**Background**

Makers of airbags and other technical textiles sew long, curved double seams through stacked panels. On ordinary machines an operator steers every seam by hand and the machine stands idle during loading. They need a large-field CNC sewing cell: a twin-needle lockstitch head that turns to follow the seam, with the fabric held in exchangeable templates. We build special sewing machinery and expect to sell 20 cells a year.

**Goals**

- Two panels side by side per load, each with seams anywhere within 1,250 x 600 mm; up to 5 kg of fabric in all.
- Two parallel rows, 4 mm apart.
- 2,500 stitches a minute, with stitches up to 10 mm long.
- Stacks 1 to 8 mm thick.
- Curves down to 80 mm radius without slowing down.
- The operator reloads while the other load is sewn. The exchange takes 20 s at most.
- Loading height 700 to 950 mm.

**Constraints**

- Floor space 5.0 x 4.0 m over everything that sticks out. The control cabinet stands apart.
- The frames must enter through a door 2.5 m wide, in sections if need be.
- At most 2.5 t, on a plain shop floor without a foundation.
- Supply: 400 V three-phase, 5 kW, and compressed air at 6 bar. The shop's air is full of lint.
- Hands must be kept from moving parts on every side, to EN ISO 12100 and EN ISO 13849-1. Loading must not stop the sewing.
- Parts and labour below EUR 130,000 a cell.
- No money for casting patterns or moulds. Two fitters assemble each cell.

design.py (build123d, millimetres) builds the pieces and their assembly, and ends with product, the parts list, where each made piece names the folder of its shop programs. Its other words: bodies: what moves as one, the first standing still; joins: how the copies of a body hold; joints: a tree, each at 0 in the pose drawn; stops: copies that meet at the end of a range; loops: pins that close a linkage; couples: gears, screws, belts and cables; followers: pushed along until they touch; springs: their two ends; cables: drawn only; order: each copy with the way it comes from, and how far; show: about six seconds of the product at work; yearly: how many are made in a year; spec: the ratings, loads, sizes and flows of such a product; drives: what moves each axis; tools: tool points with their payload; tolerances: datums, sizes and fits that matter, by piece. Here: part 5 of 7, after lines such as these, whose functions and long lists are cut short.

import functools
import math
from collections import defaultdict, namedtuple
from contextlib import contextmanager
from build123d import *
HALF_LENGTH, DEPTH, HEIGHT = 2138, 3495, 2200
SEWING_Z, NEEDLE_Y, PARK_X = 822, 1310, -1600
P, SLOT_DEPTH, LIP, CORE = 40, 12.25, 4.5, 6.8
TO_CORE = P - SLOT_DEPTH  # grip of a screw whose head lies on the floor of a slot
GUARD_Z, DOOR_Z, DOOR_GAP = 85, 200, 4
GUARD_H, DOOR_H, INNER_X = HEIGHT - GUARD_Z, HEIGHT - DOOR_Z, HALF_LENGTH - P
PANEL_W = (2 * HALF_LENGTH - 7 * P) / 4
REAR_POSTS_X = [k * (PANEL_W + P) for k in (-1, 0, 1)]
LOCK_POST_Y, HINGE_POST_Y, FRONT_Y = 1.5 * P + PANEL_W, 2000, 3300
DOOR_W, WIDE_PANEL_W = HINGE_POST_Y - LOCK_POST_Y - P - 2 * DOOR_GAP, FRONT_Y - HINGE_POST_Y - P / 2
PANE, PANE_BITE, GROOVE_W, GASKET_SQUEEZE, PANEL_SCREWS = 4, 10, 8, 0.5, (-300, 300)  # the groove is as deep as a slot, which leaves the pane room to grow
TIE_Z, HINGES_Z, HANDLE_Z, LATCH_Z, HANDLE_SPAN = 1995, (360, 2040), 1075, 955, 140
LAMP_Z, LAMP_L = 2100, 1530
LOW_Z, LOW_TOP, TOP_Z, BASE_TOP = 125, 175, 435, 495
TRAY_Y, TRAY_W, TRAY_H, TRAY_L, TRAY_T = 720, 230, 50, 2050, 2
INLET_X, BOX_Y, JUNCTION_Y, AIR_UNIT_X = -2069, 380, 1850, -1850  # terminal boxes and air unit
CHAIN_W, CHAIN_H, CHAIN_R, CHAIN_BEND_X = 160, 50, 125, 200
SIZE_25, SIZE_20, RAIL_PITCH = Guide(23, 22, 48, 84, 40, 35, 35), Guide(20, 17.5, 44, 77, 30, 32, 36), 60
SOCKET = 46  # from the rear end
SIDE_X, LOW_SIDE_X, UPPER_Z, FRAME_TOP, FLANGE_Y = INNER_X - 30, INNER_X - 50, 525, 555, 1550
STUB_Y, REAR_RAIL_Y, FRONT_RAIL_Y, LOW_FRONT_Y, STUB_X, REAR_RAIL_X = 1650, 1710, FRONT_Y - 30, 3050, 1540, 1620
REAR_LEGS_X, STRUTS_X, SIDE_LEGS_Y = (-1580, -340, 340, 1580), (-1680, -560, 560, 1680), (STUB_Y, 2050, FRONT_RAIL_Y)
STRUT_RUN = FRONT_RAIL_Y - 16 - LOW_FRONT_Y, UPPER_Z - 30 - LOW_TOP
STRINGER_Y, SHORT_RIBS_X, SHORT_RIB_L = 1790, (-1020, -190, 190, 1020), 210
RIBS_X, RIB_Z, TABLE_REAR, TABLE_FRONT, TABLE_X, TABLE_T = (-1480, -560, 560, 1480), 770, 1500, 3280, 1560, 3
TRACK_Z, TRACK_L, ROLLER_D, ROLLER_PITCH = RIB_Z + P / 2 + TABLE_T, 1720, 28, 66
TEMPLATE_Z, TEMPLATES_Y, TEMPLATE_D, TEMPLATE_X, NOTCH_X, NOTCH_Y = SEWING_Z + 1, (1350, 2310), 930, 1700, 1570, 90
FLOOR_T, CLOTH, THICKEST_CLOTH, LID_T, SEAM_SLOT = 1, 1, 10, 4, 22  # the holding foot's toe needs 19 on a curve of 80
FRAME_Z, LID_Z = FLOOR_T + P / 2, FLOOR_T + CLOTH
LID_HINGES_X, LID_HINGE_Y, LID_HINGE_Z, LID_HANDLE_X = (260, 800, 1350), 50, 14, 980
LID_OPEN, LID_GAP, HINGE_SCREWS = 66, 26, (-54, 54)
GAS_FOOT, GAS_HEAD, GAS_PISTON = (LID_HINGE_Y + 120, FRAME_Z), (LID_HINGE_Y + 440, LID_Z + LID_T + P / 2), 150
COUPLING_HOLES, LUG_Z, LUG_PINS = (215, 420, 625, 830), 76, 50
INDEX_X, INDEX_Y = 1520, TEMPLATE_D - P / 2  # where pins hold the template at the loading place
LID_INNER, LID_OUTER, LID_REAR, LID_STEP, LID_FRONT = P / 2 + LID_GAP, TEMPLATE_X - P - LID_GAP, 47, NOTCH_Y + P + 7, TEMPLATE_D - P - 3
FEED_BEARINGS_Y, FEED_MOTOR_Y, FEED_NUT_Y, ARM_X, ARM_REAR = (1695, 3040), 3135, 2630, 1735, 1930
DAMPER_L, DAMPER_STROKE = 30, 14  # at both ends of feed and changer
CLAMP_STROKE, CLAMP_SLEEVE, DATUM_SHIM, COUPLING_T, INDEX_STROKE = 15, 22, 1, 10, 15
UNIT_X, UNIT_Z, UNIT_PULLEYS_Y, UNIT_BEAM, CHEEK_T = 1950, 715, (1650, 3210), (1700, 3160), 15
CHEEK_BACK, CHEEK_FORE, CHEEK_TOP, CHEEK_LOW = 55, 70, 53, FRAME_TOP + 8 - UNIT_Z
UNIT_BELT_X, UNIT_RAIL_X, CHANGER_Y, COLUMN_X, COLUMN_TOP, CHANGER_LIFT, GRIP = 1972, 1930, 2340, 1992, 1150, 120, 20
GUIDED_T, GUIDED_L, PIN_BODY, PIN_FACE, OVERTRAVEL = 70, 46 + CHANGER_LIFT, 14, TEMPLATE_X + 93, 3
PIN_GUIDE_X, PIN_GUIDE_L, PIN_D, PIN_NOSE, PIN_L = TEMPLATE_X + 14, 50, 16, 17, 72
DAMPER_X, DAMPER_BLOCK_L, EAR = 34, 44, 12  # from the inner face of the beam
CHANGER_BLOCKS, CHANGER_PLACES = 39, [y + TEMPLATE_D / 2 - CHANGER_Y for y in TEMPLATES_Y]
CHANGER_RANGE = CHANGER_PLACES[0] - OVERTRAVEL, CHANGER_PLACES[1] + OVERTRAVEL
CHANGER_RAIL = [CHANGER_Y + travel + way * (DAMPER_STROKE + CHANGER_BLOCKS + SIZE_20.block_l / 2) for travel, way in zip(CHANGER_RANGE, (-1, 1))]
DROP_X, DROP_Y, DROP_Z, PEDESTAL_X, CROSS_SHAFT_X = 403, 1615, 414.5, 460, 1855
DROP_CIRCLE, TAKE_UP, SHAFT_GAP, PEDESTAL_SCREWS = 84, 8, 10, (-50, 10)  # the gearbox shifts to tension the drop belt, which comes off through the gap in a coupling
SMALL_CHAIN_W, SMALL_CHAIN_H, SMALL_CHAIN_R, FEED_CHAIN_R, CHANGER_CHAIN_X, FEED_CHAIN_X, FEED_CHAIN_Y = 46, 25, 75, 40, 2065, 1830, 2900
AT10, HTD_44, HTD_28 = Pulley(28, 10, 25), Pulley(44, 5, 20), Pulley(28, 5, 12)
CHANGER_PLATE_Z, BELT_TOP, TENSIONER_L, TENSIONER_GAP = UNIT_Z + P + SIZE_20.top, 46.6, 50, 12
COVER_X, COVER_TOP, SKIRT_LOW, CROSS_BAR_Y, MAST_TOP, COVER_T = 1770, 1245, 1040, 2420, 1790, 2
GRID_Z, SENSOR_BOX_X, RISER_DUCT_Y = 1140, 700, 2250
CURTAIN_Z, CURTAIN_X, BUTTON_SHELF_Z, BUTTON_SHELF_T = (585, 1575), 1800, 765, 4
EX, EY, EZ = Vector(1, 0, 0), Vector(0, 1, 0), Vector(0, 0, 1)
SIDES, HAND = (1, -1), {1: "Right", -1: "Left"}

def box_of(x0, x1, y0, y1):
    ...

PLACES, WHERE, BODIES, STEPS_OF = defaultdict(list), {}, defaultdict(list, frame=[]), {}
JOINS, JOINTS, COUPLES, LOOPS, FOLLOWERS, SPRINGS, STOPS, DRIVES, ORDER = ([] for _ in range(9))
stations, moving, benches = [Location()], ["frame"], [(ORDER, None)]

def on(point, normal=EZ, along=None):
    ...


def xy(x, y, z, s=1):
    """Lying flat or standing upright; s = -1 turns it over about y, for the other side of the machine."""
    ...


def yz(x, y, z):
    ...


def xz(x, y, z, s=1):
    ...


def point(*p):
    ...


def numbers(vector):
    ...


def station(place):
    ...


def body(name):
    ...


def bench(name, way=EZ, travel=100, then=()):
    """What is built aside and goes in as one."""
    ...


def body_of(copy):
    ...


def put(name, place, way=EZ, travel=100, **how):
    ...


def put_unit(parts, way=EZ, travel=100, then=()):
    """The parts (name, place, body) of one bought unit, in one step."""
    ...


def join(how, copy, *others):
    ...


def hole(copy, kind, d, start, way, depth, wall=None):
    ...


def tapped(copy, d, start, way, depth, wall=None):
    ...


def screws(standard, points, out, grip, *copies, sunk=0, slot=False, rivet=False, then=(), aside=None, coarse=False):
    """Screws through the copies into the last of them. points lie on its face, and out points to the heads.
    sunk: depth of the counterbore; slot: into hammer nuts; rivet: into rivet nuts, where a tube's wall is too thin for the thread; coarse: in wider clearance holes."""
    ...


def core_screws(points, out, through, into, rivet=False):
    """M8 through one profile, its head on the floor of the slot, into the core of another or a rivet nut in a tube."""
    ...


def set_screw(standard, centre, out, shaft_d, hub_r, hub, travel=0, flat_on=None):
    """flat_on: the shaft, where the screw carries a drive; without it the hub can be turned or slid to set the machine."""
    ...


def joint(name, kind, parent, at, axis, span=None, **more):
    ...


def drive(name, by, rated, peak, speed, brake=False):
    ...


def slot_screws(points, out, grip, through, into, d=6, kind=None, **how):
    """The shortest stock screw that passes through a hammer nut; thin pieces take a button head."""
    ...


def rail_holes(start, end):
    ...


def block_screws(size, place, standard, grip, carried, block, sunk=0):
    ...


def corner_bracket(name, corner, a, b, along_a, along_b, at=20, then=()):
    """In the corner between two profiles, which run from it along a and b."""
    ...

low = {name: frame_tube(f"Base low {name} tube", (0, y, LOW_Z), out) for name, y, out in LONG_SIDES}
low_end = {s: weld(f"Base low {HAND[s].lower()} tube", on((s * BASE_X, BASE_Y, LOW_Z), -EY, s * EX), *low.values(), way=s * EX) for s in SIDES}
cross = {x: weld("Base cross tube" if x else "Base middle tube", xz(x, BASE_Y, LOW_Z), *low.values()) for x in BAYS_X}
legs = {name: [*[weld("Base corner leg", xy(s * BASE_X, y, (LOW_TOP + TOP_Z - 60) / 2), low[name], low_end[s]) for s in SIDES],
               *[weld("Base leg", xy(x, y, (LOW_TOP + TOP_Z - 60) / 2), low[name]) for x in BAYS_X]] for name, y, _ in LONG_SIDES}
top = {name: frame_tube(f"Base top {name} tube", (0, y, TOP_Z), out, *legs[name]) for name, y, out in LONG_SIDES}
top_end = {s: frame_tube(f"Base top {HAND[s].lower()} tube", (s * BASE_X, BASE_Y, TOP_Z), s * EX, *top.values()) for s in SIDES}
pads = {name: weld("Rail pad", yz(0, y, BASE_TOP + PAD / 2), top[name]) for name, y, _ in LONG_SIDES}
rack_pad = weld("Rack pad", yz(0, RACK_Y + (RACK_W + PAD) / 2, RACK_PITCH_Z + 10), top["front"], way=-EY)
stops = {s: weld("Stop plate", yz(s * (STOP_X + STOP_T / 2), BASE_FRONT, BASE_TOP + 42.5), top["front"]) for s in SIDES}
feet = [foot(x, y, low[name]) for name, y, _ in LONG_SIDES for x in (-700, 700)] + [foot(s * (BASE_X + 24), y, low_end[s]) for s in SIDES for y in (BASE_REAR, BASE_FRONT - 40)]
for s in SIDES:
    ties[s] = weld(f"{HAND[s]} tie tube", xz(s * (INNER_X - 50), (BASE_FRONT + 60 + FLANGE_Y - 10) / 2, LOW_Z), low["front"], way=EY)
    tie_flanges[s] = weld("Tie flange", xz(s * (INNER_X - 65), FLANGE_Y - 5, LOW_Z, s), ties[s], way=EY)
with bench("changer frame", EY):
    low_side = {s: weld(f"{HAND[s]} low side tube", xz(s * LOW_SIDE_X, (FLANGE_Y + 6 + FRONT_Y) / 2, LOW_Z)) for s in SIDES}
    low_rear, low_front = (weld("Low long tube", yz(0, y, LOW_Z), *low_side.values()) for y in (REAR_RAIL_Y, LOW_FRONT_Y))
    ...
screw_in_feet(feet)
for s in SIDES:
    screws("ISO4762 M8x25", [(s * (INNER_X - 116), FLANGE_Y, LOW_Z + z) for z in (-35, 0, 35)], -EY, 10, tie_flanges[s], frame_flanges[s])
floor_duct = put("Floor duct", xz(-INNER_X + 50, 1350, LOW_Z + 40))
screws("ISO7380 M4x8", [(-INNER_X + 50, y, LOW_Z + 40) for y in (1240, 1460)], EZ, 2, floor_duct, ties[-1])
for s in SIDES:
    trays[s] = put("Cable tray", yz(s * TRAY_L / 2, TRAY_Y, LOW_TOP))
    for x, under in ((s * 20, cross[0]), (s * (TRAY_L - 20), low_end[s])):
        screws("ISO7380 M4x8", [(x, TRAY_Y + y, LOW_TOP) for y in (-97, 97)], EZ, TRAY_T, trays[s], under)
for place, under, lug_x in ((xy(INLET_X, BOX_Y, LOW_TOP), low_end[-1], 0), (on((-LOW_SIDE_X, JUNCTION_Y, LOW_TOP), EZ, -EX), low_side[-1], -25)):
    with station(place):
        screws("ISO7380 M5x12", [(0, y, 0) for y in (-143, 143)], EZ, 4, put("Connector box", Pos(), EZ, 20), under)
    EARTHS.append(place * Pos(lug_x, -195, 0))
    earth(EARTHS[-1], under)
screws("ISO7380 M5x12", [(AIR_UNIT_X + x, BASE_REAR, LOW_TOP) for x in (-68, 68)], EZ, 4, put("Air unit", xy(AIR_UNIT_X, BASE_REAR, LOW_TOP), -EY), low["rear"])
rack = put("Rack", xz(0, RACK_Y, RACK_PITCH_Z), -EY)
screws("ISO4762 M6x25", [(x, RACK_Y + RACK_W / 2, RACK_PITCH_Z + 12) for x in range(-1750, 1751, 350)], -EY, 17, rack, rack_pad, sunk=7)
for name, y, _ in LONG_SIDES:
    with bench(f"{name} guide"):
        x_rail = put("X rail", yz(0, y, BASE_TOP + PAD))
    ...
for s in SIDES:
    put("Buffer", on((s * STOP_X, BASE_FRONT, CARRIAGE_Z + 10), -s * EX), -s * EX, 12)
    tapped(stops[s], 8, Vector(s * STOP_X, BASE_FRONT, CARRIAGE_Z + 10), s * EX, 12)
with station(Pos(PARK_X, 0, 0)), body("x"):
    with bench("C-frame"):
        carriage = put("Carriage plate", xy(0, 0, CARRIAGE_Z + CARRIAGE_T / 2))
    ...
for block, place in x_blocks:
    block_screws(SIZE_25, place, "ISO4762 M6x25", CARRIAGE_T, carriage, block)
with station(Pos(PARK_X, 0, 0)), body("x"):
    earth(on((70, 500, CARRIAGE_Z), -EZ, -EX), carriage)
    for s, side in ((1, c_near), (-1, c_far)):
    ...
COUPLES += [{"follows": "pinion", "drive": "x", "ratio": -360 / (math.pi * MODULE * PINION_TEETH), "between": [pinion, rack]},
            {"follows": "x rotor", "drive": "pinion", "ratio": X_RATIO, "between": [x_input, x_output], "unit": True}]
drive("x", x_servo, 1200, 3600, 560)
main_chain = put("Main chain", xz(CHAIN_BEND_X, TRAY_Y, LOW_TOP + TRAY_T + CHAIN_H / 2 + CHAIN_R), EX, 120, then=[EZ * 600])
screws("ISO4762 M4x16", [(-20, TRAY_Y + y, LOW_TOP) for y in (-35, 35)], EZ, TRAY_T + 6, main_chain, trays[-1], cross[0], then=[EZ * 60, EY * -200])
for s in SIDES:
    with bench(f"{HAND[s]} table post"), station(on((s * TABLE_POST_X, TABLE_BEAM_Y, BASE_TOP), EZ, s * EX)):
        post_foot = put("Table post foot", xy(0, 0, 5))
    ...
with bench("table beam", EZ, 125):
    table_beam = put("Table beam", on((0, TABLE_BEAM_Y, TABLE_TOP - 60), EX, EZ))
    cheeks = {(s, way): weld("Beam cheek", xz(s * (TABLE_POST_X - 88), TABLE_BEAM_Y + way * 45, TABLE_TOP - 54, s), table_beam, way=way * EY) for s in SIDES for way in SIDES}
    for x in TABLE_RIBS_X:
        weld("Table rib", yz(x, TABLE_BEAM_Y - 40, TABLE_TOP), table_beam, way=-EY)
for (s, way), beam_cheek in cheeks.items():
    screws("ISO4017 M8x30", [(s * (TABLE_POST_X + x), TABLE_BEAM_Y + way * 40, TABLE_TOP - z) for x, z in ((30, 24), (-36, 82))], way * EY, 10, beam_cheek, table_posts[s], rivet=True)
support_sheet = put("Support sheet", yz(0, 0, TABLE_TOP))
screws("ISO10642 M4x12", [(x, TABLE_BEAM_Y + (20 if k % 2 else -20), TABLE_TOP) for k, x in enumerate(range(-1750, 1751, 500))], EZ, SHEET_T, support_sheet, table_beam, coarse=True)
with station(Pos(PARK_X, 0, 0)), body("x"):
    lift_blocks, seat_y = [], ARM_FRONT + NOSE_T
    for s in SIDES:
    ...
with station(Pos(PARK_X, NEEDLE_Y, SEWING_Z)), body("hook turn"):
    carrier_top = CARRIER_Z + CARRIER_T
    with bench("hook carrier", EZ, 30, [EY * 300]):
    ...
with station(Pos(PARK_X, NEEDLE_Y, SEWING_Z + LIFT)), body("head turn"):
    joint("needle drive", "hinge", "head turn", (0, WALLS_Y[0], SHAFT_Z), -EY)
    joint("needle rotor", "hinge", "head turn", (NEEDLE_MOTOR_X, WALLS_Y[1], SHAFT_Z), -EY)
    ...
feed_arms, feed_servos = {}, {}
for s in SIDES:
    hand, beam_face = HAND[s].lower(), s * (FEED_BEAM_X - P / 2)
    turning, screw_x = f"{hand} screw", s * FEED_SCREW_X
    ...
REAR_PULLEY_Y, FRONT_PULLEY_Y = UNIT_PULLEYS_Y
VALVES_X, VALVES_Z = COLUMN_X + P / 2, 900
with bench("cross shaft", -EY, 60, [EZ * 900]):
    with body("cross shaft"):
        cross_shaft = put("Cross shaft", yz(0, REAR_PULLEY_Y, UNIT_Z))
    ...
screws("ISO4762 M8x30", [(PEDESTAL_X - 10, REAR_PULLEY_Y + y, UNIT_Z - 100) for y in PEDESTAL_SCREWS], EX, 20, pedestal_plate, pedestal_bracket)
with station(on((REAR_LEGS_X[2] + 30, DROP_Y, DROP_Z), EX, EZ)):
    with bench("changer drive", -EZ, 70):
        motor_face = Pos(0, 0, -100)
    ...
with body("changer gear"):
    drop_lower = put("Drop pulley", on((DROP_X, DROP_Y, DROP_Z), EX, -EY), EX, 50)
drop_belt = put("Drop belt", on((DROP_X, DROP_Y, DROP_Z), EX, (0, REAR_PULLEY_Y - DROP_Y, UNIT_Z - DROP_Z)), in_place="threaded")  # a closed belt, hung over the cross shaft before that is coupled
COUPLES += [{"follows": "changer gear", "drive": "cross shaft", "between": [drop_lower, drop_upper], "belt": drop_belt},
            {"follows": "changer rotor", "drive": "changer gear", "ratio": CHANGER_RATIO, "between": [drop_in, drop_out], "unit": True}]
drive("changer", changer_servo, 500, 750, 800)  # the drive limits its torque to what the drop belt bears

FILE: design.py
for s in SIDES:
    hand, x = HAND[s].lower(), s * UNIT_X
    slide, idler = "changer" if s > 0 else "left changer", f"{hand} idler"
    joint(idler, "hinge", "frame", (x, FRONT_PULLEY_Y, UNIT_Z), EX)
    with bench(f"{hand} belt unit", s * EX, 45, [EZ * 500]):
        beam = put("Unit beam", xz(x, sum(UNIT_BEAM) / 2, UNIT_Z, s))
        changer_rail = put("Changer rail", xz(s * UNIT_RAIL_X, sum(CHANGER_RAIL) / 2, UNIT_Z + P))
        slot_screws([(s * UNIT_RAIL_X, y, UNIT_Z + P) for y in rail_holes(*CHANGER_RAIL)], EZ, 8, changer_rail, beam, d=5, sunk=9.5)
        with body(slide):
            unit_blocks = [(put("Block 20", place, EY, 900), place) for place in (xz(s * UNIT_RAIL_X, CHANGER_Y + dy, UNIT_Z + P) for dy in (-CHANGER_BLOCKS, CHANGER_BLOCKS))]
        wheels, unit_feet, axles, dampers = [], [], [], []
        for y, ahead, turning in ((REAR_PULLEY_Y, 1, "cross shaft"), (FRONT_PULLEY_Y, -1, idler)):
            post_y, end_cheeks = y - ahead * 30, []
            with bench(f"{hand} pulley {len(wheels) + 1}", -ahead * EY), body(turning):
                axle = put("Drive stub", yz(s * (UNIT_X + 52 + CROSS_SHAFT_X + SHAFT_GAP) / 2, y, UNIT_Z)) if ahead > 0 else put("Idler shaft", yz(x, y, UNIT_Z))
                wheels.append(put("Pulley AT10" if ahead > 0 else "Idler pulley", on((s * UNIT_BELT_X, y, UNIT_Z), -s * EX, EZ), s * EX))
                axles.append(axle)
                if ahead > 0:
                    join("clamp", axle, wheels[-1])
                else:
                    set_screw("ISO4026 M6x6", (s * (UNIT_BELT_X - 22), y, UNIT_Z), EZ, 20, 17, wheels[-1])
                for way in SIDES:  # pressed on by their inner rings, with the shaft's other end on the anvil; the cheeks then slide over them and shut them in
                    place = on((x + way * P, y, UNIT_Z), way * EX)
                    _, inner_ring = put_unit([("Bearing 6004 outer ring", place, "frame"), ("Bearing 6004 inner ring", place, None)], way * EX, 60)
                    join("press", inner_ring, axle)
            with bench(f"{hand} unit post {len(wheels)}", -EZ):
                post = put("Unit post", xy(x, post_y, UNIT_Z + CHEEK_LOW / 2 - 30))
                unit_feet.append(put("Unit foot", on((x, y - ahead * 10, FRAME_TOP + 4), EZ, ahead * EX), -EZ))
                screws("ISO10642 M8x30", [(x + dx, post_y, FRAME_TOP + 8) for dx in (-20, 20)], -EZ, 8, unit_feet[-1], post)
            for way in SIDES:
                kind = f"{'Open' if ahead > 0 and way == -s else 'Closed'} cheek {'A' if way * ahead < 0 else 'B'}"
                end_cheeks.append(put(kind, on((x + way * P, y, UNIT_Z), -way * EX, -way * EY), way * EX))
                slot_screws([(x + way * P, y + ahead * 61, UNIT_Z + z) for z in (-20, 20)], way * EX, 12, end_cheeks[-1], beam, sunk=3)
                slot_screws([(x + way * P, post_y, FRAME_TOP + z) for z in (25, 80)], way * EX, 12, end_cheeks[-1], post, sunk=3)
            hood = put("Pulley hood", on((x, y, UNIT_Z), ahead * EX, ahead * EY))
            for way, cheek_copy in zip(SIDES, end_cheeks):
                screws("ISO7380 M4x8", [(x + way * (P + CHEEK_T / 2), y - ahead * 35, UNIT_Z + CHEEK_TOP)], EZ, 2, hood, cheek_copy)
        unit_belt = put("Changer belt", yz(s * UNIT_BELT_X, REAR_PULLEY_Y, UNIT_Z), in_place="threaded")  # a cut length whose ends lie in the clamp and its tensioner, drawn closed
        for way, travel in zip((-1, 1), CHANGER_RANGE):
            seat, face_x = CHANGER_Y + travel + way * (EAR + DAMPER_L), x - s * P
            block_y = seat + way * DAMPER_BLOCK_L / 2
            damper_block = put("Damper block", on((face_x, block_y, UNIT_Z), s * EY, -s * EX), -s * EX, 30)
            slot_screws([(face_x, block_y + dy, UNIT_Z + dz) for dy, dz in box_of(-12, 12, -20, 20)], -s * EX, 16, damper_block, beam)
            at = Vector(face_x - s * DAMPER_X, seat, CHANGER_PLATE_Z + 6)
            tapped(damper_block, 6, at, way * EY, 10)
            dampers.append(put("Damper", on(at, -way * EY), -way * EY, 12))
    for foot_plate, y, under in zip(unit_feet, (STUB_Y, FRONT_RAIL_Y - 16), (stub[s], front_rail)):
        screws("ISO4762 M8x30", [(x + dx, y, FRAME_TOP) for dx in (-75, 75)], EZ, 8, foot_plate, under, rivet=True)
    with body("cross shaft"), station(on((s * CROSS_SHAFT_X, REAR_PULLEY_Y, UNIT_Z), s * EX, EZ)):
        halves = {way: join("clamp", put("Shaft coupling", on((0, 0, 0), EZ, way * EX), way * EX, 40), cross_shaft, axles[0]) for way in SIDES}
        for way in SIDES:
            screws("ISO4762 M6x25", [(-way * 0.75, way * 19, z) for z in (-16, 22)], way * EX, 12.75, halves[way], halves[-way], sunk=14, then=[s * EY * 150])

    lift, gripper, column_x, yoke_z = f"{hand} lift", f"{hand} gripper", s * COLUMN_X, TEMPLATE_Z + LUG_Z + CHANGER_LIFT - PIN_BODY
    guided_x = s * (COLUMN_X - P - GUIDED_T / 2)
    with body(slide):
        jaw_at = lambda dy: on((s * UNIT_BELT_X, CHANGER_Y + dy, UNIT_Z), EZ, s * EX)
        clamp, tensioner = put_unit([("Belt clamp", jaw_at(0), None), ("Belt tensioner", jaw_at(50 + TENSIONER_GAP + TENSIONER_L / 2), None)], s * EX, 40)
        screws("ISO4762 M6x80", [(s * (UNIT_BELT_X - 5), CHANGER_Y + 50, UNIT_Z + 55)], EY, TENSIONER_GAP + TENSIONER_L, tensioner, clamp)
        with bench(f"{hand} changer plate"):
            column = put("Column", xy(column_x, CHANGER_Y, (CHANGER_PLATE_Z + 12 + COLUMN_TOP) / 2))
            join("press", put("Column cap", xy(column_x, CHANGER_Y, COLUMN_TOP)), column)
            changer_plate = put("Changer plate", xy(x, CHANGER_Y, CHANGER_PLATE_Z + 6, s), -EZ)
            screws("ISO10642 M8x30", [(column_x + dx, CHANGER_Y + dy, CHANGER_PLATE_Z + 12) for dx, dy in ((-20, -20), (20, 20), (-20, 20), (20, -20))], -EZ, 12, changer_plate, column)
        for block, place in unit_blocks:
            block_screws(SIZE_20, place, "ISO4762 M5x16", 11, changer_plate, block, sunk=1)
        screws("ISO4762 M5x25", [(s * (UNIT_BELT_X + 4), CHANGER_Y + dy, CHANGER_PLATE_Z) for dy in (-45, 45)], EZ, 12, changer_plate, clamp)
        with bench(f"{hand} lift", -s * EX, 60):
            place = on((guided_x, CHANGER_Y, yoke_z + 15), EZ, s * EX)
            guided = put_unit([("Guided cylinder", place, None), ("Guided yoke", place, lift)])
            with body(lift):
                gripper_arm = put("Gripper arm", on((0, CHANGER_Y, yoke_z - 5), EZ, s * EX), -EZ)
                screws("ISO10642 M6x20", [(guided_x + dx, CHANGER_Y + dy, yoke_z) for dx, dy in box_of(-18, 18, -30, 30)], -EZ, 10, gripper_arm, guided[1])
                with bench(gripper, EZ, 3, [-s * EX * 150]), station(on((s * PIN_FACE, CHANGER_Y, yoke_z + PIN_BODY), -s * EX, EZ)):
                    pin = put_unit([("Pin cylinder", Pos(), None), ("Pin yoke", Pos(), gripper)])
                    for y in (-LUG_PINS, LUG_PINS):
                        with body(gripper):
                            screws("ISO4762 M6x16", [(0, y, 7)], -EZ, 6, pin[1], put("Locating pin", Pos(0, y, 7), EZ, 20))
                    with bench(f"{hand} pin guide", EZ, 60):
                        guide_z = PIN_FACE - PIN_GUIDE_X - PIN_GUIDE_L
                        pin_guide = put("Pin guide", Pos(0, 0, guide_z + PIN_GUIDE_L / 2))
                        for y in (-LUG_PINS, LUG_PINS):
                            join("press", put("Pin bush", Pos(0, y, guide_z), EZ, 60), pin_guide)
                screws("ISO10642 M4x16", [(s * (PIN_FACE + dx), CHANGER_Y + dy, yoke_z) for dx, dy in box_of(6, 54, -24, 24)], -EZ, 10, gripper_arm, pin[0])
                screws("ISO10642 M6x25", [(s * (PIN_GUIDE_X + dx), CHANGER_Y + dy, yoke_z) for dx, dy in box_of(11, 39, -25, 25)], -EZ, 10, gripper_arm, pin_guide)
        screws("ISO4762 M6x80", [(s * (COLUMN_X - P), CHANGER_Y + dy, yoke_z + dz) for dy, dz in box_of(-20, 20, 35, 125)], s * EX, P + TO_CORE, column, guided[0], sunk=SLOT_DEPTH)
        changer_valves = put("Changer valves", xz(s * VALVES_X, CHANGER_Y - P, VALVES_Z), -EY, 30)
        slot_screws([(s * VALVES_X, CHANGER_Y - P, VALVES_Z + dz) for dz in (-42, 42)], -EY, 6, changer_valves, column, d=5)
        post_h = CHANGER_PLATE_Z - FRAME_TOP - 2 * SMALL_CHAIN_R - SMALL_CHAIN_H
        chain_post = put("Chain post", xy(s * CHANGER_CHAIN_X, CHANGER_Y - 5, CHANGER_PLATE_Z - post_h / 2), s * EX, 60)
        screws("ISO4762 M5x25", [(s * CHANGER_CHAIN_X + dx, CHANGER_Y - 5, CHANGER_PLATE_Z) for dx in (-11, 11)], EZ, 12, changer_plate, chain_post)
    chain = put("Changer chain", yz(s * CHANGER_CHAIN_X, CHANGER_Y + 520, FRAME_TOP + SMALL_CHAIN_H / 2 + SMALL_CHAIN_R), s * EX, 60)
    screws("ISO7380 M4x12", [(s * CHANGER_CHAIN_X + dx, CHANGER_Y - 5, FRAME_TOP) for dx in (-11, 11)], EZ, 6, chain, side_rail[s], then=[EZ * 20, s * EX * 100])
    join("glue", put("Cable duct", xz(s * CHANGER_CHAIN_X, CHANGER_Y - 310, FRAME_TOP + 25), s * EX), side_rail[s])  # on its own adhesive tape
    join("glue", put("Riser duct", xy(s * SIDE_X, RISER_DUCT_Y, leg_z), s * EX), low_side[s], side_rail[s])
    joint(lift, "slide", slide, (guided_x, CHANGER_Y, COLUMN_TOP - 70), EZ, (-CHANGER_LIFT, 0))
    joint(gripper, "slide", lift, (s * (PIN_GUIDE_X + PIN_GUIDE_L / 2), CHANGER_Y + LUG_PINS, TEMPLATE_Z + LUG_Z + CHANGER_LIFT), -s * EX, (0, GRIP))
    if s > 0:
        STOPS.extend({"joint": slide, "at": travel, "between": [changer_plate, damper]} for travel, damper in zip(CHANGER_RANGE, dampers))
    drive(lift, guided, 1000, 1050, 100, brake=True)  # its brake is its pilot check valve
    drive(gripper, pin, 350, 375, 100)
    turn = -360 / (AT10.teeth * AT10.pitch)
    COUPLES += [{"follows": "cross shaft", "drive": slide, "ratio": turn, "between": [wheels[0], clamp], "belt": unit_belt} if s > 0 else
                {"follows": slide, "drive": "cross shaft", "ratio": 1 / turn, "between": [clamp, wheels[0]], "belt": unit_belt},
                {"follows": idler, "drive": "cross shaft", "between": wheels[::-1], "belt": unit_belt}]


# Loading table
ribs = {}
for x in RIBS_X:
    table_legs = []
    for name, y, rail_y in (("Rear table post", REAR_RAIL_Y + 10, REAR_RAIL_Y), ("Front table post", FRONT_RAIL_Y - 10, FRONT_RAIL_Y)):
        with bench(f"table post {len(ribs)} {len(table_legs)}", EZ):
            table_legs.append(put(name, xy(x, y, (FRAME_TOP + RIB_Z - P / 2) / 2)))
        slot_screws([(x, rail_y - 30, FRAME_TOP + z) for z in (25, 70)], -EY, 8, clamp_plates[x, rail_y], table_legs[-1])
    ribs[x] = put("Table profile", xz(x, (TABLE_REAR + TABLE_FRONT) / 2, RIB_Z))
    core_screws([(x, REAR_RAIL_Y + 10 + dy, RIB_Z - P / 2) for dy in (-20, 20)], EZ, ribs[x], table_legs[0])
    core_screws([(x, FRONT_RAIL_Y - 10, RIB_Z - P / 2)], EZ, ribs[x], table_legs[1])
stringer_at = lambda name, x: put(name, yz(x, STRINGER_Y, RIB_Z))
stringers = {s: stringer_at("Outer stringer", s * (RIBS_X[2] + RIBS_X[3]) / 2) for s in SIDES}
for s in SIDES:
    for x, out in ((s * RIBS_X[2], -s * EX), (s * RIBS_X[3], s * EX)):
        core_screws([Vector(x, STRINGER_Y, RIB_Z) - out * P / 2], out, ribs[x], stringers[s])
stringers[0] = stringer_at("Middle stringer", 0)
for s in SIDES:
    corner_bracket("Angle bracket", (s * (RIBS_X[2] - P / 2), STRINGER_Y + P / 2, RIB_Z), -s * EX, EY, stringers[0], ribs[s * RIBS_X[2]])
for x in SHORT_RIBS_X:
    short_rib = put("Short rib", xz(x, STRINGER_Y - (P + SHORT_RIB_L) / 2, RIB_Z))
    core_screws([(x, STRINGER_Y - P / 2, RIB_Z)], EY, stringers[round(x / RIBS_X[3])], short_rib)
table_sheets, index_y = {}, TEMPLATES_Y[1] + INDEX_Y
for s in SIDES:
    index, place = f"{HAND[s].lower()} index", on((s * INDEX_X, index_y, RIB_Z + P / 2), EZ, s * EX)
    index_unit = put_unit([("Index cylinder", place, None), ("Index pin", place, index)], s * EX, 20, then=[EZ * 200])
    slot_screws([(s * (INDEX_X - 20), index_y + dy, RIB_Z) for dy in (-34, 34)], s * EX, 8, index_unit[0], ribs[s * RIBS_X[-1]])
    joint(index, "slide", "frame", (s * INDEX_X, index_y, RIB_Z), EZ, (-INDEX_STROKE, 0))
    drive(index, index_unit, 170, 188, 100)
    table_sheets[s] = put("Table sheet", yz(s * TABLE_X / 2, 0, RIB_Z + P / 2))
    hole(table_sheets[s], "clearance", 14, Vector(s * INDEX_X, index_y, TRACK_Z), -EZ, TABLE_T)
for x in RIBS_X:
    track_y = TABLE_REAR + 10 + TRACK_L / 2
    track, _ = put_unit([(name, xz(x, track_y, TRACK_Z), None) for name in ("Roller track", "Rollers")])
    slot_screws([(x, track_y + k * ROLLER_PITCH, RIB_Z + P / 2) for k in (-12, 0, 12)], EZ, TABLE_T + 1.5, (track, table_sheets[1 if x > 0 else -1]), ribs[x])
front_edge = put("Front edge profile", yz(0, TABLE_FRONT + P / 2, RIB_Z + P / 2), EY)
for x in RIBS_X:
    screws("ISO4762 M8x40", [(x, TABLE_FRONT, RIB_Z)], EY, TO_CORE, front_edge, ribs[x], sunk=SLOT_DEPTH)
for name, x, reach in (("Middle front panel", 0, 510), *[("Outer front panel", s * (COVER_X + RIBS_X[2]) / 2, 560) for s in SIDES]):
    front_panel = put(name, xz(x, FRONT_Y + 1, UPPER_Z + 98), EY)
    screws("ISO7380 M4x8", [(x + dx, FRONT_Y, UPPER_Z) for dx in (-reach, 0, reach)], EY, COVER_T, front_panel, front_rail)
slope = Vector(0, *STRUT_RUN).normalized()
behind = EX.cross(slope)
for s in SIDES:
    middle = Vector(0, LOW_FRONT_Y + STRUT_RUN[0] / 2, (LOW_TOP + UPPER_Z - 30) / 2) + behind * 30 + slope * -20
    kick = put("Kick sheet", on(middle + EX * s * LOW_SIDE_X / 2 + behind * 0.75, s * behind, s * EX), -EY, 60)
    for x, strut in zip(STRUTS_X, struts):
        if x * s > 0:
            screws("ISO7380 M4x8", [middle + EX * x + slope * k for k in (-110, 110)], behind, 1.5, kick, strut)


def template(name, opens):
    """About the middle of its rear edge; gives its coupling plates. opens: its lids have their joints."""
    across = lambda piece, x, y, way: put(piece, on((x, y, FRAME_Z), EX, EY), way)
    along = lambda piece, x, y, way: put(piece, xz(x, y, FRAME_Z), way)
    rear, side_bars, plates, bars = across("Template rear bar", 0, P / 2, EZ), {}, {}, []
    middle = along("Template middle bar", 0, TEMPLATE_D / 2, EZ)
    core_screws([(0, P, FRAME_Z)], -EY, rear, middle)
    for s in SIDES:
        notch_x, side_x = s * (NOTCH_X - P / 2), s * (TEMPLATE_X - P / 2)
        notch = along("Template notch bar", notch_x, (NOTCH_Y + P) / 2, EZ)
        core_screws([(notch_x, P, FRAME_Z)], -EY, rear, notch)
        corner = put("Template corner plate", yz(s * (NOTCH_X + 1.5), NOTCH_Y / 2, FRAME_Z), s * EX, 20)
        screws("ISO7380 M8x12", [(s * NOTCH_X, P / 2, FRAME_Z)], s * EX, 3, corner, rear)
        slot_screws([(s * NOTCH_X, (NOTCH_Y + P) / 2, FRAME_Z)], s * EX, 3, corner, notch)
        with bench(f"{name} side {s}", EY):
            step = put("Template step bar", on((s * (TEMPLATE_X + NOTCH_X - P) / 2, NOTCH_Y + P / 2, FRAME_Z), s * EX, EY))
            side_bars[s] = along("Template side bar", side_x, (TEMPLATE_D + NOTCH_Y) / 2, EY)
            core_screws([(side_x, NOTCH_Y + P, FRAME_Z)], -EY, step, side_bars[s])
        core_screws([(notch_x, NOTCH_Y, FRAME_Z)], EY, step, notch)
        bars += [notch, step, side_bars[s]]
    front = across("Template front bar", 0, TEMPLATE_D - P / 2, EY)
    core_screws([(0, TEMPLATE_D - P, FRAME_Z)], EY, front, middle)
    for s in SIDES:
        core_screws([(s * (TEMPLATE_X - P / 2), TEMPLATE_D - P, FRAME_Z)], EY, front, side_bars[s])
        hole(front, "clearance", 12.5, Vector(s * INDEX_X, INDEX_Y, FLOOR_T), EZ, LIP + 0.5)
        plates[s] = put("Coupling plate", yz(s * (TEMPLATE_X + COUPLING_T / 2), 0, 0), s * EX)
        slot_screws([(s * TEMPLATE_X, y, FRAME_Z) for y in (185, 520, 865)], s * EX, COUPLING_T, plates[s], side_bars[s], kind="ISO10642")
    join("glue", put("Template floor", xy(0, 0, FLOOR_T / 2), -EZ), rear, front, middle, *bars)  # toughened structural adhesive, cured with the frame lying flat
    for s in SIDES:
        lid_body, lid_top = f"{name} {HAND[s].lower()} lid" if opens else name, LID_Z + LID_T
        front_y, bar_z = LID_FRONT - P / 2, lid_top + P / 2
        with bench(f"{name} lid {s}"), body(lid_body):
            front_bar, lid_bars = put("Lid front bar", on((s * (LID_INNER + LID_OUTER) / 2, front_y, bar_z), s * EX, EY)), {}
            for piece, x, start, out in (("Lid side bar", s * (LID_INNER + P / 2), LID_REAR + 24, -s), ("Lid outer bar", s * (LID_OUTER - P / 2), LID_STEP, s)):
                lid_bars[out] = put(piece, xz(x, (start + LID_FRONT) / 2, bar_z), out * EX)
                core_screws([(x - out * P / 2, front_y, bar_z)], out * EX, lid_bars[out], front_bar)
            lid = put(f"{HAND[s]} lid", xy(0, 0, LID_Z + LID_T / 2), -EZ)
            slot_screws([(s * x, front_y, lid_top) for x in (300, 840, 1380)], -EZ, LID_T, lid, front_bar, d=4, kind="ISO10642")
            for out, x in ((-s, LID_INNER + P / 2), (s, LID_OUTER - P / 2)):
                slot_screws([(s * x, y, lid_top) for y in (170, 490, 810)], -EZ, LID_T, lid, lid_bars[out], d=4, kind="ISO10642")
            grip = put("Handle", xz(s * LID_HANDLE_X, front_y, lid_top + P))
            slot_screws([(s * LID_HANDLE_X + way * HANDLE_SPAN / 2, front_y, lid_top + P) for way in SIDES], EZ, 8, grip, front_bar, sunk=33)
            leaves = {}
            for x in (s * x for x in LID_HINGES_X):
                place = yz(x, LID_HINGE_Y, LID_HINGE_Z)
                leaves[x], pin_leaf = put_unit([("Lid hinge leaf", place, name), ("Lid hinge pin leaf", place, None)])
                screws("ISO10642 M4x12", [(x + dx, LID_HINGE_Y + 24, lid_top) for dx in (-30, 30)], -EZ, LID_T, lid, pin_leaf)
        for x, leaf in leaves.items():
            slot_screws([(x + dx, P, FRAME_Z) for dx in HINGE_SCREWS], EY, 3, leaf, rear, d=5)
        for out, gap_x, frame_bar in ((-s, s * (LID_INNER - LID_GAP / 2), middle), (s, s * (LID_OUTER + LID_GAP / 2), side_bars[s])):
            gas_tube, gas_rod = gas_spring(f"{lid_body} spring {len(PLACES['Gas spring rod']) % 2 + 1}" if opens else None, gap_x, out, frame_bar, lid_bars[out])
        if opens:
            joint(lid_body, "hinge", name, (s * LID_HINGES_X[0], LID_HINGE_Y, LID_HINGE_Z), EX, (0, LID_OPEN), holds_by=[gas_tube, gas_rod], after={name: 0})
            STOPS.append({"joint": lid_body, "at": LID_OPEN, "between": [gas_rod, gas_tube]})
    return plates


def gas_spring(name, x, out, frame_bar, lid_bar):
    """In the gap at x, with the frame's bar toward out; gives its tube and its rod."""
    foot_eye, head_eye = Vector(x, *GAS_FOOT), Vector(x, *GAS_HEAD)
    line, tube_body, rod_body = on(foot_eye, head_eye - foot_eye, EX), name and f"{name} tube", name and f"{name} rod"
    seats = [(on(eye + way * EX * LID_GAP / 2, -way * EX, -way * EY), into) for eye, way, into in ((foot_eye, out, frame_bar), (head_eye, -out, lid_bar))]
    gas_tube, gas_rod, *brackets = put_unit([("Gas spring tube", line, tube_body), ("Gas spring rod", line, rod_body), *[("Gas spring bracket", seat, body_of(into)) for seat, into in seats]], EZ, 50)
    for bracket, (seat, into) in zip(brackets, seats):
        with station(seat):
            slot_screws([(8.5, P / 2, -P / 2)], EY, 3, bracket, into)
    if name:
        joint(tube_body, "hinge", body_of(frame_bar), foot_eye, EX)
        joint(rod_body, "slide", tube_body, (foot_eye + head_eye) / 2, (head_eye - foot_eye).normalized())
        LOOPS.append({"between": [rod_body, body_of(lid_bar)], "at": numbers(point(head_eye)), "axis": [1, 0, 0]})
    return gas_tube, gas_rod


with body("rear template"), bench("rear template"), station(Pos(0, TEMPLATES_Y[0], TEMPLATE_Z)):
    coupling_plates = template("rear template", False)
# The right clamps run out fully, and their shoulders are the datum along x. The left ones, at half the pressure, press the template against them.
CLAMPS, clamp_pins = {}, []
for s in SIDES:
    shim_t, face_x = DATUM_SHIM if s > 0 else 0, s * (ARM_X + P / 2)
    for end, y in zip(("rear", "front"), (TEMPLATES_Y[0] + offset for offset in COUPLING_HOLES[2:])):
        name = f"{HAND[s].lower()} {end} clamp"
        hole(feed_arms[s], "clearance", CLAMP_SLEEVE, Vector(ARM_X * s + P / 2, y, arm_z), -EX, P)
        with body("feed"), station(on((face_x, y, arm_z), s * EX, EZ)):
            under = [put("Datum shim", Pos(0, 0, shim_t / 2), EZ, 20)] if shim_t else []
            unit = put_unit([("Pin clamp", Pos(0, 0, shim_t), None), ("Clamp pin", Pos(0, 0, DATUM_SHIM), name)], EZ, 60)
            slot_screws([(0, dy, 0) for dy in (-34, 34)], EZ, 8 + shim_t, (unit[0], *under), feed_arms[s])
            CLAMPS[name] = CLAMP_STROKE - DATUM_SHIM + shim_t
            joint(name, "slide", "feed", (0, 0, -P / 2), EZ, (0, CLAMPS[name]))
        drive(name, unit, *((280, 295) if s > 0 else (135, 147)), 100, brake=True)  # its brake is its pilot check valve
        clamp_pins.append(unit[1])
INDEX_DOWN, EXCHANGE = {f"{HAND[s].lower()} index": -INDEX_STROKE for s in SIDES}, TEMPLATES_Y[1] - TEMPLATES_Y[0]
joint("rear template", "slide", "feed", (0, TEMPLATES_Y[0] + TEMPLATE_D / 2, TEMPLATE_Z), EY, (0, EXCHANGE), after={**CLAMPS, **INDEX_DOWN, "front template": CHANGER_LIFT},
      holds_by=[clamp_pins[0], coupling_plates[1]], lifts_off=True, comes_out=True)
with body("front template"), bench("front template"), station(Pos(0, TEMPLATES_Y[1], TEMPLATE_Z)):
    joint("front template", "slide", "frame", (0, TEMPLATE_D / 2, 0), EZ, (0, CHANGER_LIFT), after=INDEX_DOWN, loose=True)  # it lies on the rollers until the changer lifts it
    template("front template", True)


# Guard. A panel stands on its own x, with its inside toward +y.
def glazed_panel(names, w, h):
    """Gives its stiles at -x and +x, and its bottom rail."""
    left, right, bottom, head, glass, rubber = names
    member = lambda name, x, z, inward, way: put(name, on((x, 0, z), inward.cross(EY), inward), way)
    rails = [member(bottom, 0, P / 2, EZ, EZ)]
    with bench(f"{rubber} {len(PLACES[rubber]) + 1}"):
        put(glass, xz(0, 0, h / 2))
        put(rubber, xz(0, 0, h / 2), in_place="wound")
    rails.append(member(head, 0, h - P / 2, -EZ, EZ))
    stiles = {s: member(name, s * (w - P) / 2, h / 2, -s * EX, s * EX) for s, name in ((-1, left), (1, right))}
    for s in SIDES:
        for z, into in zip((P / 2, h - P / 2), rails):
            core_screws([(s * (w / 2 - P), 0, z)], s * EX, stiles[s], into)
    return stiles, rails[0]


def guard_panel(place, under, wide=False, glass=None):
    with station(place):
        with bench(f"guard panel {len(PLACES['Guard stile']) // 2 + 1}", -EY):
            kind = "Wide" if wide else "Guard"
            stiles, bottom = glazed_panel(("Guard stile", "Guard stile", f"{kind} bottom rail", f"{kind} top rail", glass or f"{kind} pane", f"{kind} gasket"), WIDE_PANEL_W if wide else PANEL_W, GUARD_H)
        core_screws([(x, P / 2, P / 2) for x in PANEL_SCREWS], -EY, bottom, under, rivet=True)
    return stiles


def guard_post(name, x, y, inward, fixings, cap=None, length=GUARD_H, offset=0):
    post = put(name, on((x, y, GUARD_Z + length / 2), EZ, EX if cap == "Corner cap" or name == "Lamp post" else inward), -inward)
    for z, under in fixings:
        core_screws([Vector(x + offset, y, z) + inward * P / 2], -inward, post, under, rivet=True)
    if cap:
        join("press", put(cap, xy(x, y, GUARD_Z + length)), post)
    return post


def tie_plate(centre, inward, across, *profiles):
    name = "Long tie plate" if len(profiles) == 3 else "Tie plate"
    tie = put(name, on(Vector(centre) + inward * 2, inward, across), inward, 20)
    for k, into in enumerate(profiles):
        slot_screws([Vector(centre) + across * P * (k - (len(profiles) - 1) / 2)], inward, 4, tie, into)


rear_fixings = [(LOW_Z, low["rear"]), (TOP_Z, top["rear"])]
rear_posts = [guard_post("Guard post", x, P / 2, EY, rear_fixings, "Post cap") for x in REAR_POSTS_X]
rear_stiles = [guard_panel(xy(k * (PANEL_W + P), P / 2, GUARD_Z), low["rear"]) for k in (-1.5, -0.5, 0.5, 1.5)]
for k, x in enumerate(REAR_POSTS_X):
    tie_plate((x, P, TIE_Z), EY, EX, rear_stiles[k][1], rear_posts[k], rear_stiles[k + 1][-1])
lock_posts, hinge_posts, lamp_posts = {}, {}, {}

for s in SIDES:
    x, inward = s * (HALF_LENGTH - P / 2), -s * EX
    facing = lambda y, z: on((x, y, z), EZ, s * EY)
    corner_post = guard_post("Corner post", s * INNER_X, P / 2, EY, rear_fixings, "Corner cap", offset=-s * P / 2)
    lock_posts[s] = guard_post("Guard post" if s > 0 else "Tower post", x, LOCK_POST_Y, inward, [(LOW_Z, low_end[s]), (TOP_Z, top_end[s])], "Post cap" if s > 0 else None)
    hinge_posts[s] = guard_post("Hinge post", x, HINGE_POST_Y, inward, [(LOW_Z, low_side[s]), (UPPER_Z, side_rail[s])], "Post cap")
    lamp_posts[s] = guard_post("Lamp post", s * INNER_X, FRONT_Y + P / 2, -EY, [(LOW_Z, low_caps[s]), (UPPER_Z, front_rail)], None, LAMP_Z - GUARD_Z, -s * P / 2)
    end_stiles = guard_panel(facing(P + PANEL_W / 2, GUARD_Z), low_end[s], glass="Inlet pane" if s < 0 else None)
    wide_stiles = guard_panel(facing(FRONT_Y - WIDE_PANEL_W / 2, GUARD_Z), low_side[s], wide=True)
    tie_plate((s * (INNER_X - P), P, TIE_Z), EY, s * EX, rear_stiles[3 if s > 0 else 0][s], corner_post)
    tie_plate((s * INNER_X, LOCK_POST_Y - P / 2, TIE_Z), inward, EY, end_stiles[s], lock_posts[s])
    tie_plate((s * INNER_X, HINGE_POST_Y + P / 2, TIE_Z), inward, EY, hinge_posts[s], wide_stiles[-s])
    corner_bracket("Angle bracket", (s * INNER_X, P, TIE_Z + 70), inward, EY, corner_post, end_stiles[-s], then=[(inward + EY) * 60, EZ * 300])
    corner_bracket("Angle bracket", (s * INNER_X, FRONT_Y, TIE_Z + 70), inward, -EY, lamp_posts[s], wide_stiles[s], then=[(inward - EY) * 60, EZ * 700])

    door, pivot = f"{HAND[s].lower()} door", Vector(s * (HALF_LENGTH + 8), HINGE_POST_Y - (P + DOOR_GAP) / 2, 0)
    lock_y = LOCK_POST_Y + P + DOOR_GAP
    with body(door), bench(door, -inward):
        with station(facing((LOCK_POST_Y + HINGE_POST_Y) / 2, DOOR_Z)):
            door_stiles, _ = glazed_panel((*(f"{HAND[s]} lock stile", "Door hinge stile")[::s], "Door rail", "Door rail", "Door pane", "Door gasket"), DOOR_W, DOOR_H)
        handle = put("Handle", on((s * HALF_LENGTH, lock_y, HANDLE_Z), s * EY, EZ), -inward)
        screws("ISO7380 M6x40", [(s * HALF_LENGTH, lock_y, HANDLE_Z + way * HANDLE_SPAN / 2) for way in SIDES], -inward, 8, handle, door_stiles[-s], sunk=33)
        latch = put("Latch plate", yz(s * (HALF_LENGTH + 2), lock_y - 22, LATCH_Z), -inward)
        screws("ISO7380 M6x40", [(s * HALF_LENGTH, lock_y, LATCH_Z + z) for z in (-13, 13)], -inward, 4, latch, door_stiles[-s])
        actuator = put("Door actuator", on((s * INNER_X, lock_y, LATCH_Z), inward, EY), inward, 20)
        slot_screws([(s * INNER_X, lock_y, LATCH_Z + dz) for dz in (-30, 30)], inward, 6, actuator, door_stiles[-s], d=4, kind="ISO10642")
    for z in HINGES_Z:
        place = on(pivot + EZ * z, -s * EZ, EY)
        leaf, pin_leaf = put_unit([("Door hinge leaf", place, "frame"), ("Door hinge pin leaf", place, door)], -inward)
        slot_screws([(s * HALF_LENGTH, HINGE_POST_Y, z + dz) for dz in (-18, 18)], -inward, 6, leaf, hinge_posts[s], kind="ISO10642")
        screws("ISO10642 M6x35", [(s * HALF_LENGTH, HINGE_POST_Y - P - DOOR_GAP, z + dz) for dz in (-18, 18)], -inward, 6, pin_leaf, door_stiles[s])
    switch = put("Door switch", on((s * INNER_X, LOCK_POST_Y, LATCH_Z), inward, EY), inward, 20, then=[inward * 80, EZ * 900])
    slot_screws([(s * INNER_X, LOCK_POST_Y, LATCH_Z + dz) for dz in (-32, 32)], inward, 8, switch, lock_posts[s], d=4, sunk=6, then=[inward * 80, EZ * 900])
    joint(door, "hinge", "frame", pivot + EZ * HINGES_Z[0], s * EZ, (0, 175), holds_by="hand")  # shut, the switch locks it until all axes stand
    STOPS.append({"joint": door, "at": 0, "between": [latch, lock_posts[s]]})


# Side covers, cross bars and lamps
cover_rails, side_covers, uprights = {}, {}, {}
for s in SIDES:
    inner_x, outer_x, rail_z, face_y = s * (COVER_X + P / 2), s * (INNER_X - P / 2), COVER_TOP - P / 2, FRONT_Y + P
    with bench(f"{HAND[s]} cover frame", -s * EX, 70, [EZ * 900]):
        cross_rail = put("Cover cross rail", on((s * (INNER_X + COVER_X + P) / 2, HINGE_POST_Y, rail_z), s * EX, EY))
        drop = put("Cover drop", on((inner_x, HINGE_POST_Y, (COVER_TOP - 3 + SKIRT_LOW) / 2), EZ, s * EX), -s * EX)
        core_screws([(s * (COVER_X + P), HINGE_POST_Y, rail_z)], -s * EX, drop, cross_rail)
        cover_rails[s] = [put("Cover rail", xz(x, (FRONT_Y + HINGE_POST_Y + P / 2) / 2, rail_z), EY) for x in (s * (COVER_X + 1.5 * P), outer_x)]
        for x, into in zip((s * (COVER_X + 1.5 * P), outer_x), cover_rails[s]):
            core_screws([(x, HINGE_POST_Y + P / 2, rail_z)], -EY, cross_rail, into)
    core_screws([(s * INNER_X, HINGE_POST_Y, rail_z)], s * EX, hinge_posts[s], cross_rail)
    core_screws([(outer_x, FRONT_Y, rail_z)], EY, lamp_posts[s], cover_rails[s][1])
    upright = uprights[s] = put("Cover upright", xy(s * (COVER_X + 1.5 * P), FRONT_Y + P / 2, (LAMP_Z + UPPER_Z - 30) / 2), EY)
    core_screws([(s * (COVER_X + 1.5 * P), FRONT_Y, rail_z)], EY, upright, cover_rails[s][0])
    core_screws([(s * (COVER_X + 1.5 * P), FRONT_Y, UPPER_Z)], EY, upright, front_rail, rivet=True)
    side_covers[s] = put(f"{HAND[s]} side cover", on((0, (FRONT_Y + HINGE_POST_Y - P / 2) / 2, 0), -s * EY, s * EX), EZ, 20, then=[-s * EX * 60, EZ * 700])
    for x, under in zip((s * (COVER_X + 1.5 * P), outer_x), cover_rails[s]):
        slot_screws([(x, y, COVER_TOP) for y in (2120, 3200)], EZ, COVER_T, side_covers[s], under)
    slot_screws([(s * COVER_X, HINGE_POST_Y, z) for z in (1070, 1170)], -s * EX, COVER_T, side_covers[s], drop)
    with station(on((inner_x, HINGE_POST_Y - P / 2, GRID_Z), -EY, s * EX)):
        slot_screws([(0, dy, 0) for dy in (-70, 70)], EZ, 6, put("Inner light grid", Pos(), EZ, 20), drop, d=5, sunk=22)
    corner_panel = put("Corner panel", xz(0, face_y + COVER_T / 2, 0, s), EY)
    slot_screws([(outer_x, face_y, z) for z in (470, 1170, 1620, 2000)], EY, COVER_T, corner_panel, lamp_posts[s])
    slot_screws([(s * (COVER_X + 1.5 * P), face_y, z) for z in (1750, 2000)], EY, COVER_T, corner_panel, upright)
    with bench(f"{HAND[s]} light curtain", EY):
        curtain_z = sum(CURTAIN_Z) / 2
        bracket = put("Curtain bracket" if s > 0 else "Left curtain bracket", xy(0, 0, curtain_z))
        curtain = put("Light curtain", on((s * (CURTAIN_X - 17.5), DEPTH - 27, curtain_z), EZ, s * EX), -s * EX)
        screws("ISO7380 M5x12", [(s * (CURTAIN_X - 1.5), DEPTH - 27, curtain_z + z) for z in (-400, 260, 320)], s * EX, 3, bracket, curtain, coarse=True)
    slot_screws([(s * (COVER_X + 1.5 * P), face_y, z) for z in (640, 900, 1170, 1500)], EY, COVER_T + 3, (bracket, corner_panel), upright, kind="ISO7380")
    if s > 0:
        shelf_x = INNER_X - 120
        with bench("button shelf", EY):
            button_shelf = put("Button shelf", yz(shelf_x, face_y + COVER_T, BUTTON_SHELF_Z))
            lean = Vector(0, 45, -42).normalized()
            with station(on(Vector(shelf_x, face_y + COVER_T + 170, BUTTON_SHELF_Z) + lean * 34 + EX.cross(lean) * BUTTON_SHELF_T / 2, EX.cross(lean), lean)):
                button_box, *_ = put_unit([("Button box", Pos(), None), ("Stop button", Pos(0, -52, 52), None), *[("Push button", Pos(0, y, 52), None) for y in (8, 58)]])
                screws("ISO7380 M4x12", [(0, y, 0) for y in (-80, 80)], -EZ, BUTTON_SHELF_T, button_shelf, button_box)
        slot_screws([(outer_x, face_y, BUTTON_SHELF_Z + z) for z in (24, 74)], EY, COVER_T + BUTTON_SHELF_T, (button_shelf, corner_panel), lamp_posts[s], kind="ISO7380")
with bench("low cross bar"):
    low_bar = put("Low cross bar", yz(0, CROSS_BAR_Y, COVER_TOP + COVER_T + P))
    with bench("scanner mast", EY):
        mast = put("Scanner mast", xy(0, CROSS_BAR_Y + P, (MAST_TOP + COVER_TOP + COVER_T) / 2))
        join("press", put("Post cap", xy(0, CROSS_BAR_Y + P, MAST_TOP)), mast)
        scanner_arm = put("Scanner arm", xz(0, CROSS_BAR_Y + 1.5 * P + 130, MAST_TOP - P / 2), EY)
        core_screws([(0, CROSS_BAR_Y + 1.5 * P, MAST_TOP - P / 2)], -EY, mast, scanner_arm)
        scanner = put("Scanner", yz(0, CROSS_BAR_Y + 1.5 * P + 260, MAST_TOP - P / 2), EY)
        screws("ISO10642 M8x30", [(0, CROSS_BAR_Y + 1.5 * P + 260, MAST_TOP - P / 2)], EY, 10, scanner, scanner_arm, then=[EX * 60])
    screws("ISO4762 M6x35", [(0, CROSS_BAR_Y + P / 2, COVER_TOP + COVER_T + z) for z in (20, 60)], EY, TO_CORE, mast, low_bar, sunk=SLOT_DEPTH, slot=True)
    for s in SIDES:
        join("press", put("Corner cap", on((s * (INNER_X - 4), CROSS_BAR_Y, COVER_TOP + COVER_T + P), s * EX, EZ), s * EX, 20), low_bar)
    with station(on((SENSOR_BOX_X, CROSS_BAR_Y - P / 2, COVER_TOP + COVER_T + P), -EY, EX)):
        slot_screws([(0, dy, 0) for dy in (-20, 20)], EZ, 4, put("Sensor box", Pos(), EZ, 20), low_bar, d=4, sunk=26)
for s in SIDES:
    for x, under in zip((s * (COVER_X + 1.5 * P), s * (INNER_X - P / 2)), cover_rails[s]):
        slot_screws([(x, CROSS_BAR_Y, COVER_TOP)], EZ, COVER_T + P + TO_CORE, (low_bar, side_covers[s]), under, sunk=SLOT_DEPTH)
top_bar = put("Top cross bar", yz(0, HINGE_POST_Y, HEIGHT - P / 2))
lamp_bar = put("Lamp bar", yz(0, FRONT_Y + P / 2, LAMP_Z + P / 2))
for s in SIDES:
    core_screws([(s * INNER_X, HINGE_POST_Y, HEIGHT - P / 2)], s * EX, hinge_posts[s], top_bar)
    corner_bracket("Gusset", (s * INNER_X, HINGE_POST_Y, HEIGHT - P), -s * EX, -EZ, top_bar, hinge_posts[s], 55, then=[(-s * EX - EZ) * 50, EY * -100, EZ * 400])
    core_screws([(s * INNER_X + dx, FRONT_Y + P / 2, LAMP_Z) for dx in (-20, 20)], EZ, lamp_bar, lamp_posts[s])
    core_screws([(s * (COVER_X + 1.5 * P), FRONT_Y + P / 2, LAMP_Z)], EZ, lamp_bar, uprights[s])
    corner_bracket("Gusset", (s * (INNER_X - P), FRONT_Y + P / 2, LAMP_Z), -s * EX, -EZ, lamp_bar, lamp_posts[s], 55)
    lamp_place = xy(s * (LAMP_L / 2 + 4), FRONT_Y + P / 2, LAMP_Z)
    luminaire, *_ = put_unit([("Luminaire", lamp_place, None), *[("Lamp tube", lamp_place * yz(0, dy, -88), None) for dy in (-36, 36)]], -EZ)
    slot_screws([(s * (LAMP_L / 2 + 4) + dx, FRONT_Y + P / 2, LAMP_Z) for dx in (-560, 560)], -EZ, 4, luminaire, lamp_bar, sunk=44)
    strip = put("Strip lamp", on((s * 1150, HINGE_POST_Y + P / 2, HEIGHT - P / 2), EX, -EZ), EY)
    slot_screws([(s * 1150 + dx, HINGE_POST_Y + P / 2, HEIGHT - P / 2) for dx in (-600, 600)], EY, 4, strip, top_bar, sunk=30)
tower = [(name, xy(-HALF_LENGTH + P / 2, LOCK_POST_Y, HEIGHT + z), None) for name, z in (("Tower stem", 0), ("Green lamp", 145), ("Amber lamp", 203), ("Red lamp", 261), ("Blue lamp", 319))]
put_unit(tower, EZ, 20)
tapped(lock_posts[-1], 8, Vector(-HALF_LENGTH + P / 2, LOCK_POST_Y, HEIGHT), -EZ, 12)


# ---------------------------------------------------------------- Cables and air tubes
# Open runs are tied to the frames, and clamped at both ends of each chain; the ties are left off
CABLES, BLACK_SHEATH, SERVO_SHEATH, GREY_SHEATH, AIR_TUBE, EARTH_WIRE, WICK = [], "black rubber", "#2b2c2e rubber", "#8b8e92 plastic", "#2f6fd0 plastic", "#9db52c plastic", "#d8c690 felt"


def cable(d, finish, *way):
    """way: corners, each with its bend radius if that isn't four diameters, and the name of a body where the cable passes onto it."""
    corners, carrier = [], moving[-1]
    for item in way:
        if isinstance(item, str):
            carrier = item
        else:
            corners.append((carrier, point(*item[:3]), item[3] if len(item) > 3 else 4 * d))
    runs = [b[1] - a[1] for a, b in zip(corners, corners[1:])]
    through = [(*corners[0][:2], runs[0])]
    for k, ((carrier, p, radius), u, v) in enumerate(zip(corners[1:], runs, runs[1:])):
        room = min(u.length * (0.95 if k == 0 else 0.495), v.length * (0.95 if k == len(runs) - 2 else 0.495))
        lead = min(radius * math.tan(math.radians(u.get_angle(v)) / 2), room)
        through += [(carrier, p - u.normalized() * lead, u), (carrier, p + v.normalized() * lead, v)]
    through.append((*corners[-1][:2], runs[-1]))
    CABLES.append({"d": d, "finish": finish, "through": [[carrier, numbers(p), numbers(u.normalized())] for carrier, p, u in through]})


def into_socket(motor, size, lead):
    """The last two corners of a servo's cable."""
    place = stations[-1].inverse() * WHERE[motor[0]]
    return [tuple((place * Pos(0, size.flange / 2 + 12 + out, SOCKET - size.length)).position) for out in (lead, 0)]


def chain_bend(make_point, centre, low, radius):
    return [(*make_point(centre + radius, z), radius) for z in (low, low + 2 * radius)]


# From the terminal box along the tray and through the main chain into the C-frame
BOX_X, CHAIN_LOW = INLET_X + 45, LOW_TOP + TRAY_T + CHAIN_H / 2
CHAIN_TOP, ARM_RUN_Z = CHAIN_LOW + 2 * CHAIN_R, 620


def into_tray(lane):
    x, y = -1876 - 0.85 * lane - PARK_X, TRAY_Y + lane
    return [(BOX_X - PARK_X, BOX_Y + lane, 245), (x, BOX_Y + lane, 245), (x, y, 245), (-120, y, 245), (80, y, LOW_TOP + 11)]


def through_main_chain(lane, x=None):
    """In the C-frame's own x; then up through the carriage at x."""
    y = TRAY_Y + lane
    way = ["frame", *into_tray(lane), (-200 - PARK_X, y, LOW_TOP + 11), (-90 - PARK_X, y, CHAIN_LOW), *chain_bend(lambda u, z: (u - PARK_X, y, z), CHAIN_BEND_X, CHAIN_LOW, CHAIN_R), "x"]
    return way if x is None else [*way, (x, y, CHAIN_TOP), (x, y, ARM_RUN_Z)]


def up_the_c_frame(x):
    return [(x, 220, ARM_RUN_Z), (x, 220, 1065), (x, 535, 1330), (x, 1030, 1330)]


head_motor, hook_motor = (next(d["by"] for d in DRIVES if d["joint"] == name) for name in ("head turn", "hook turn"))
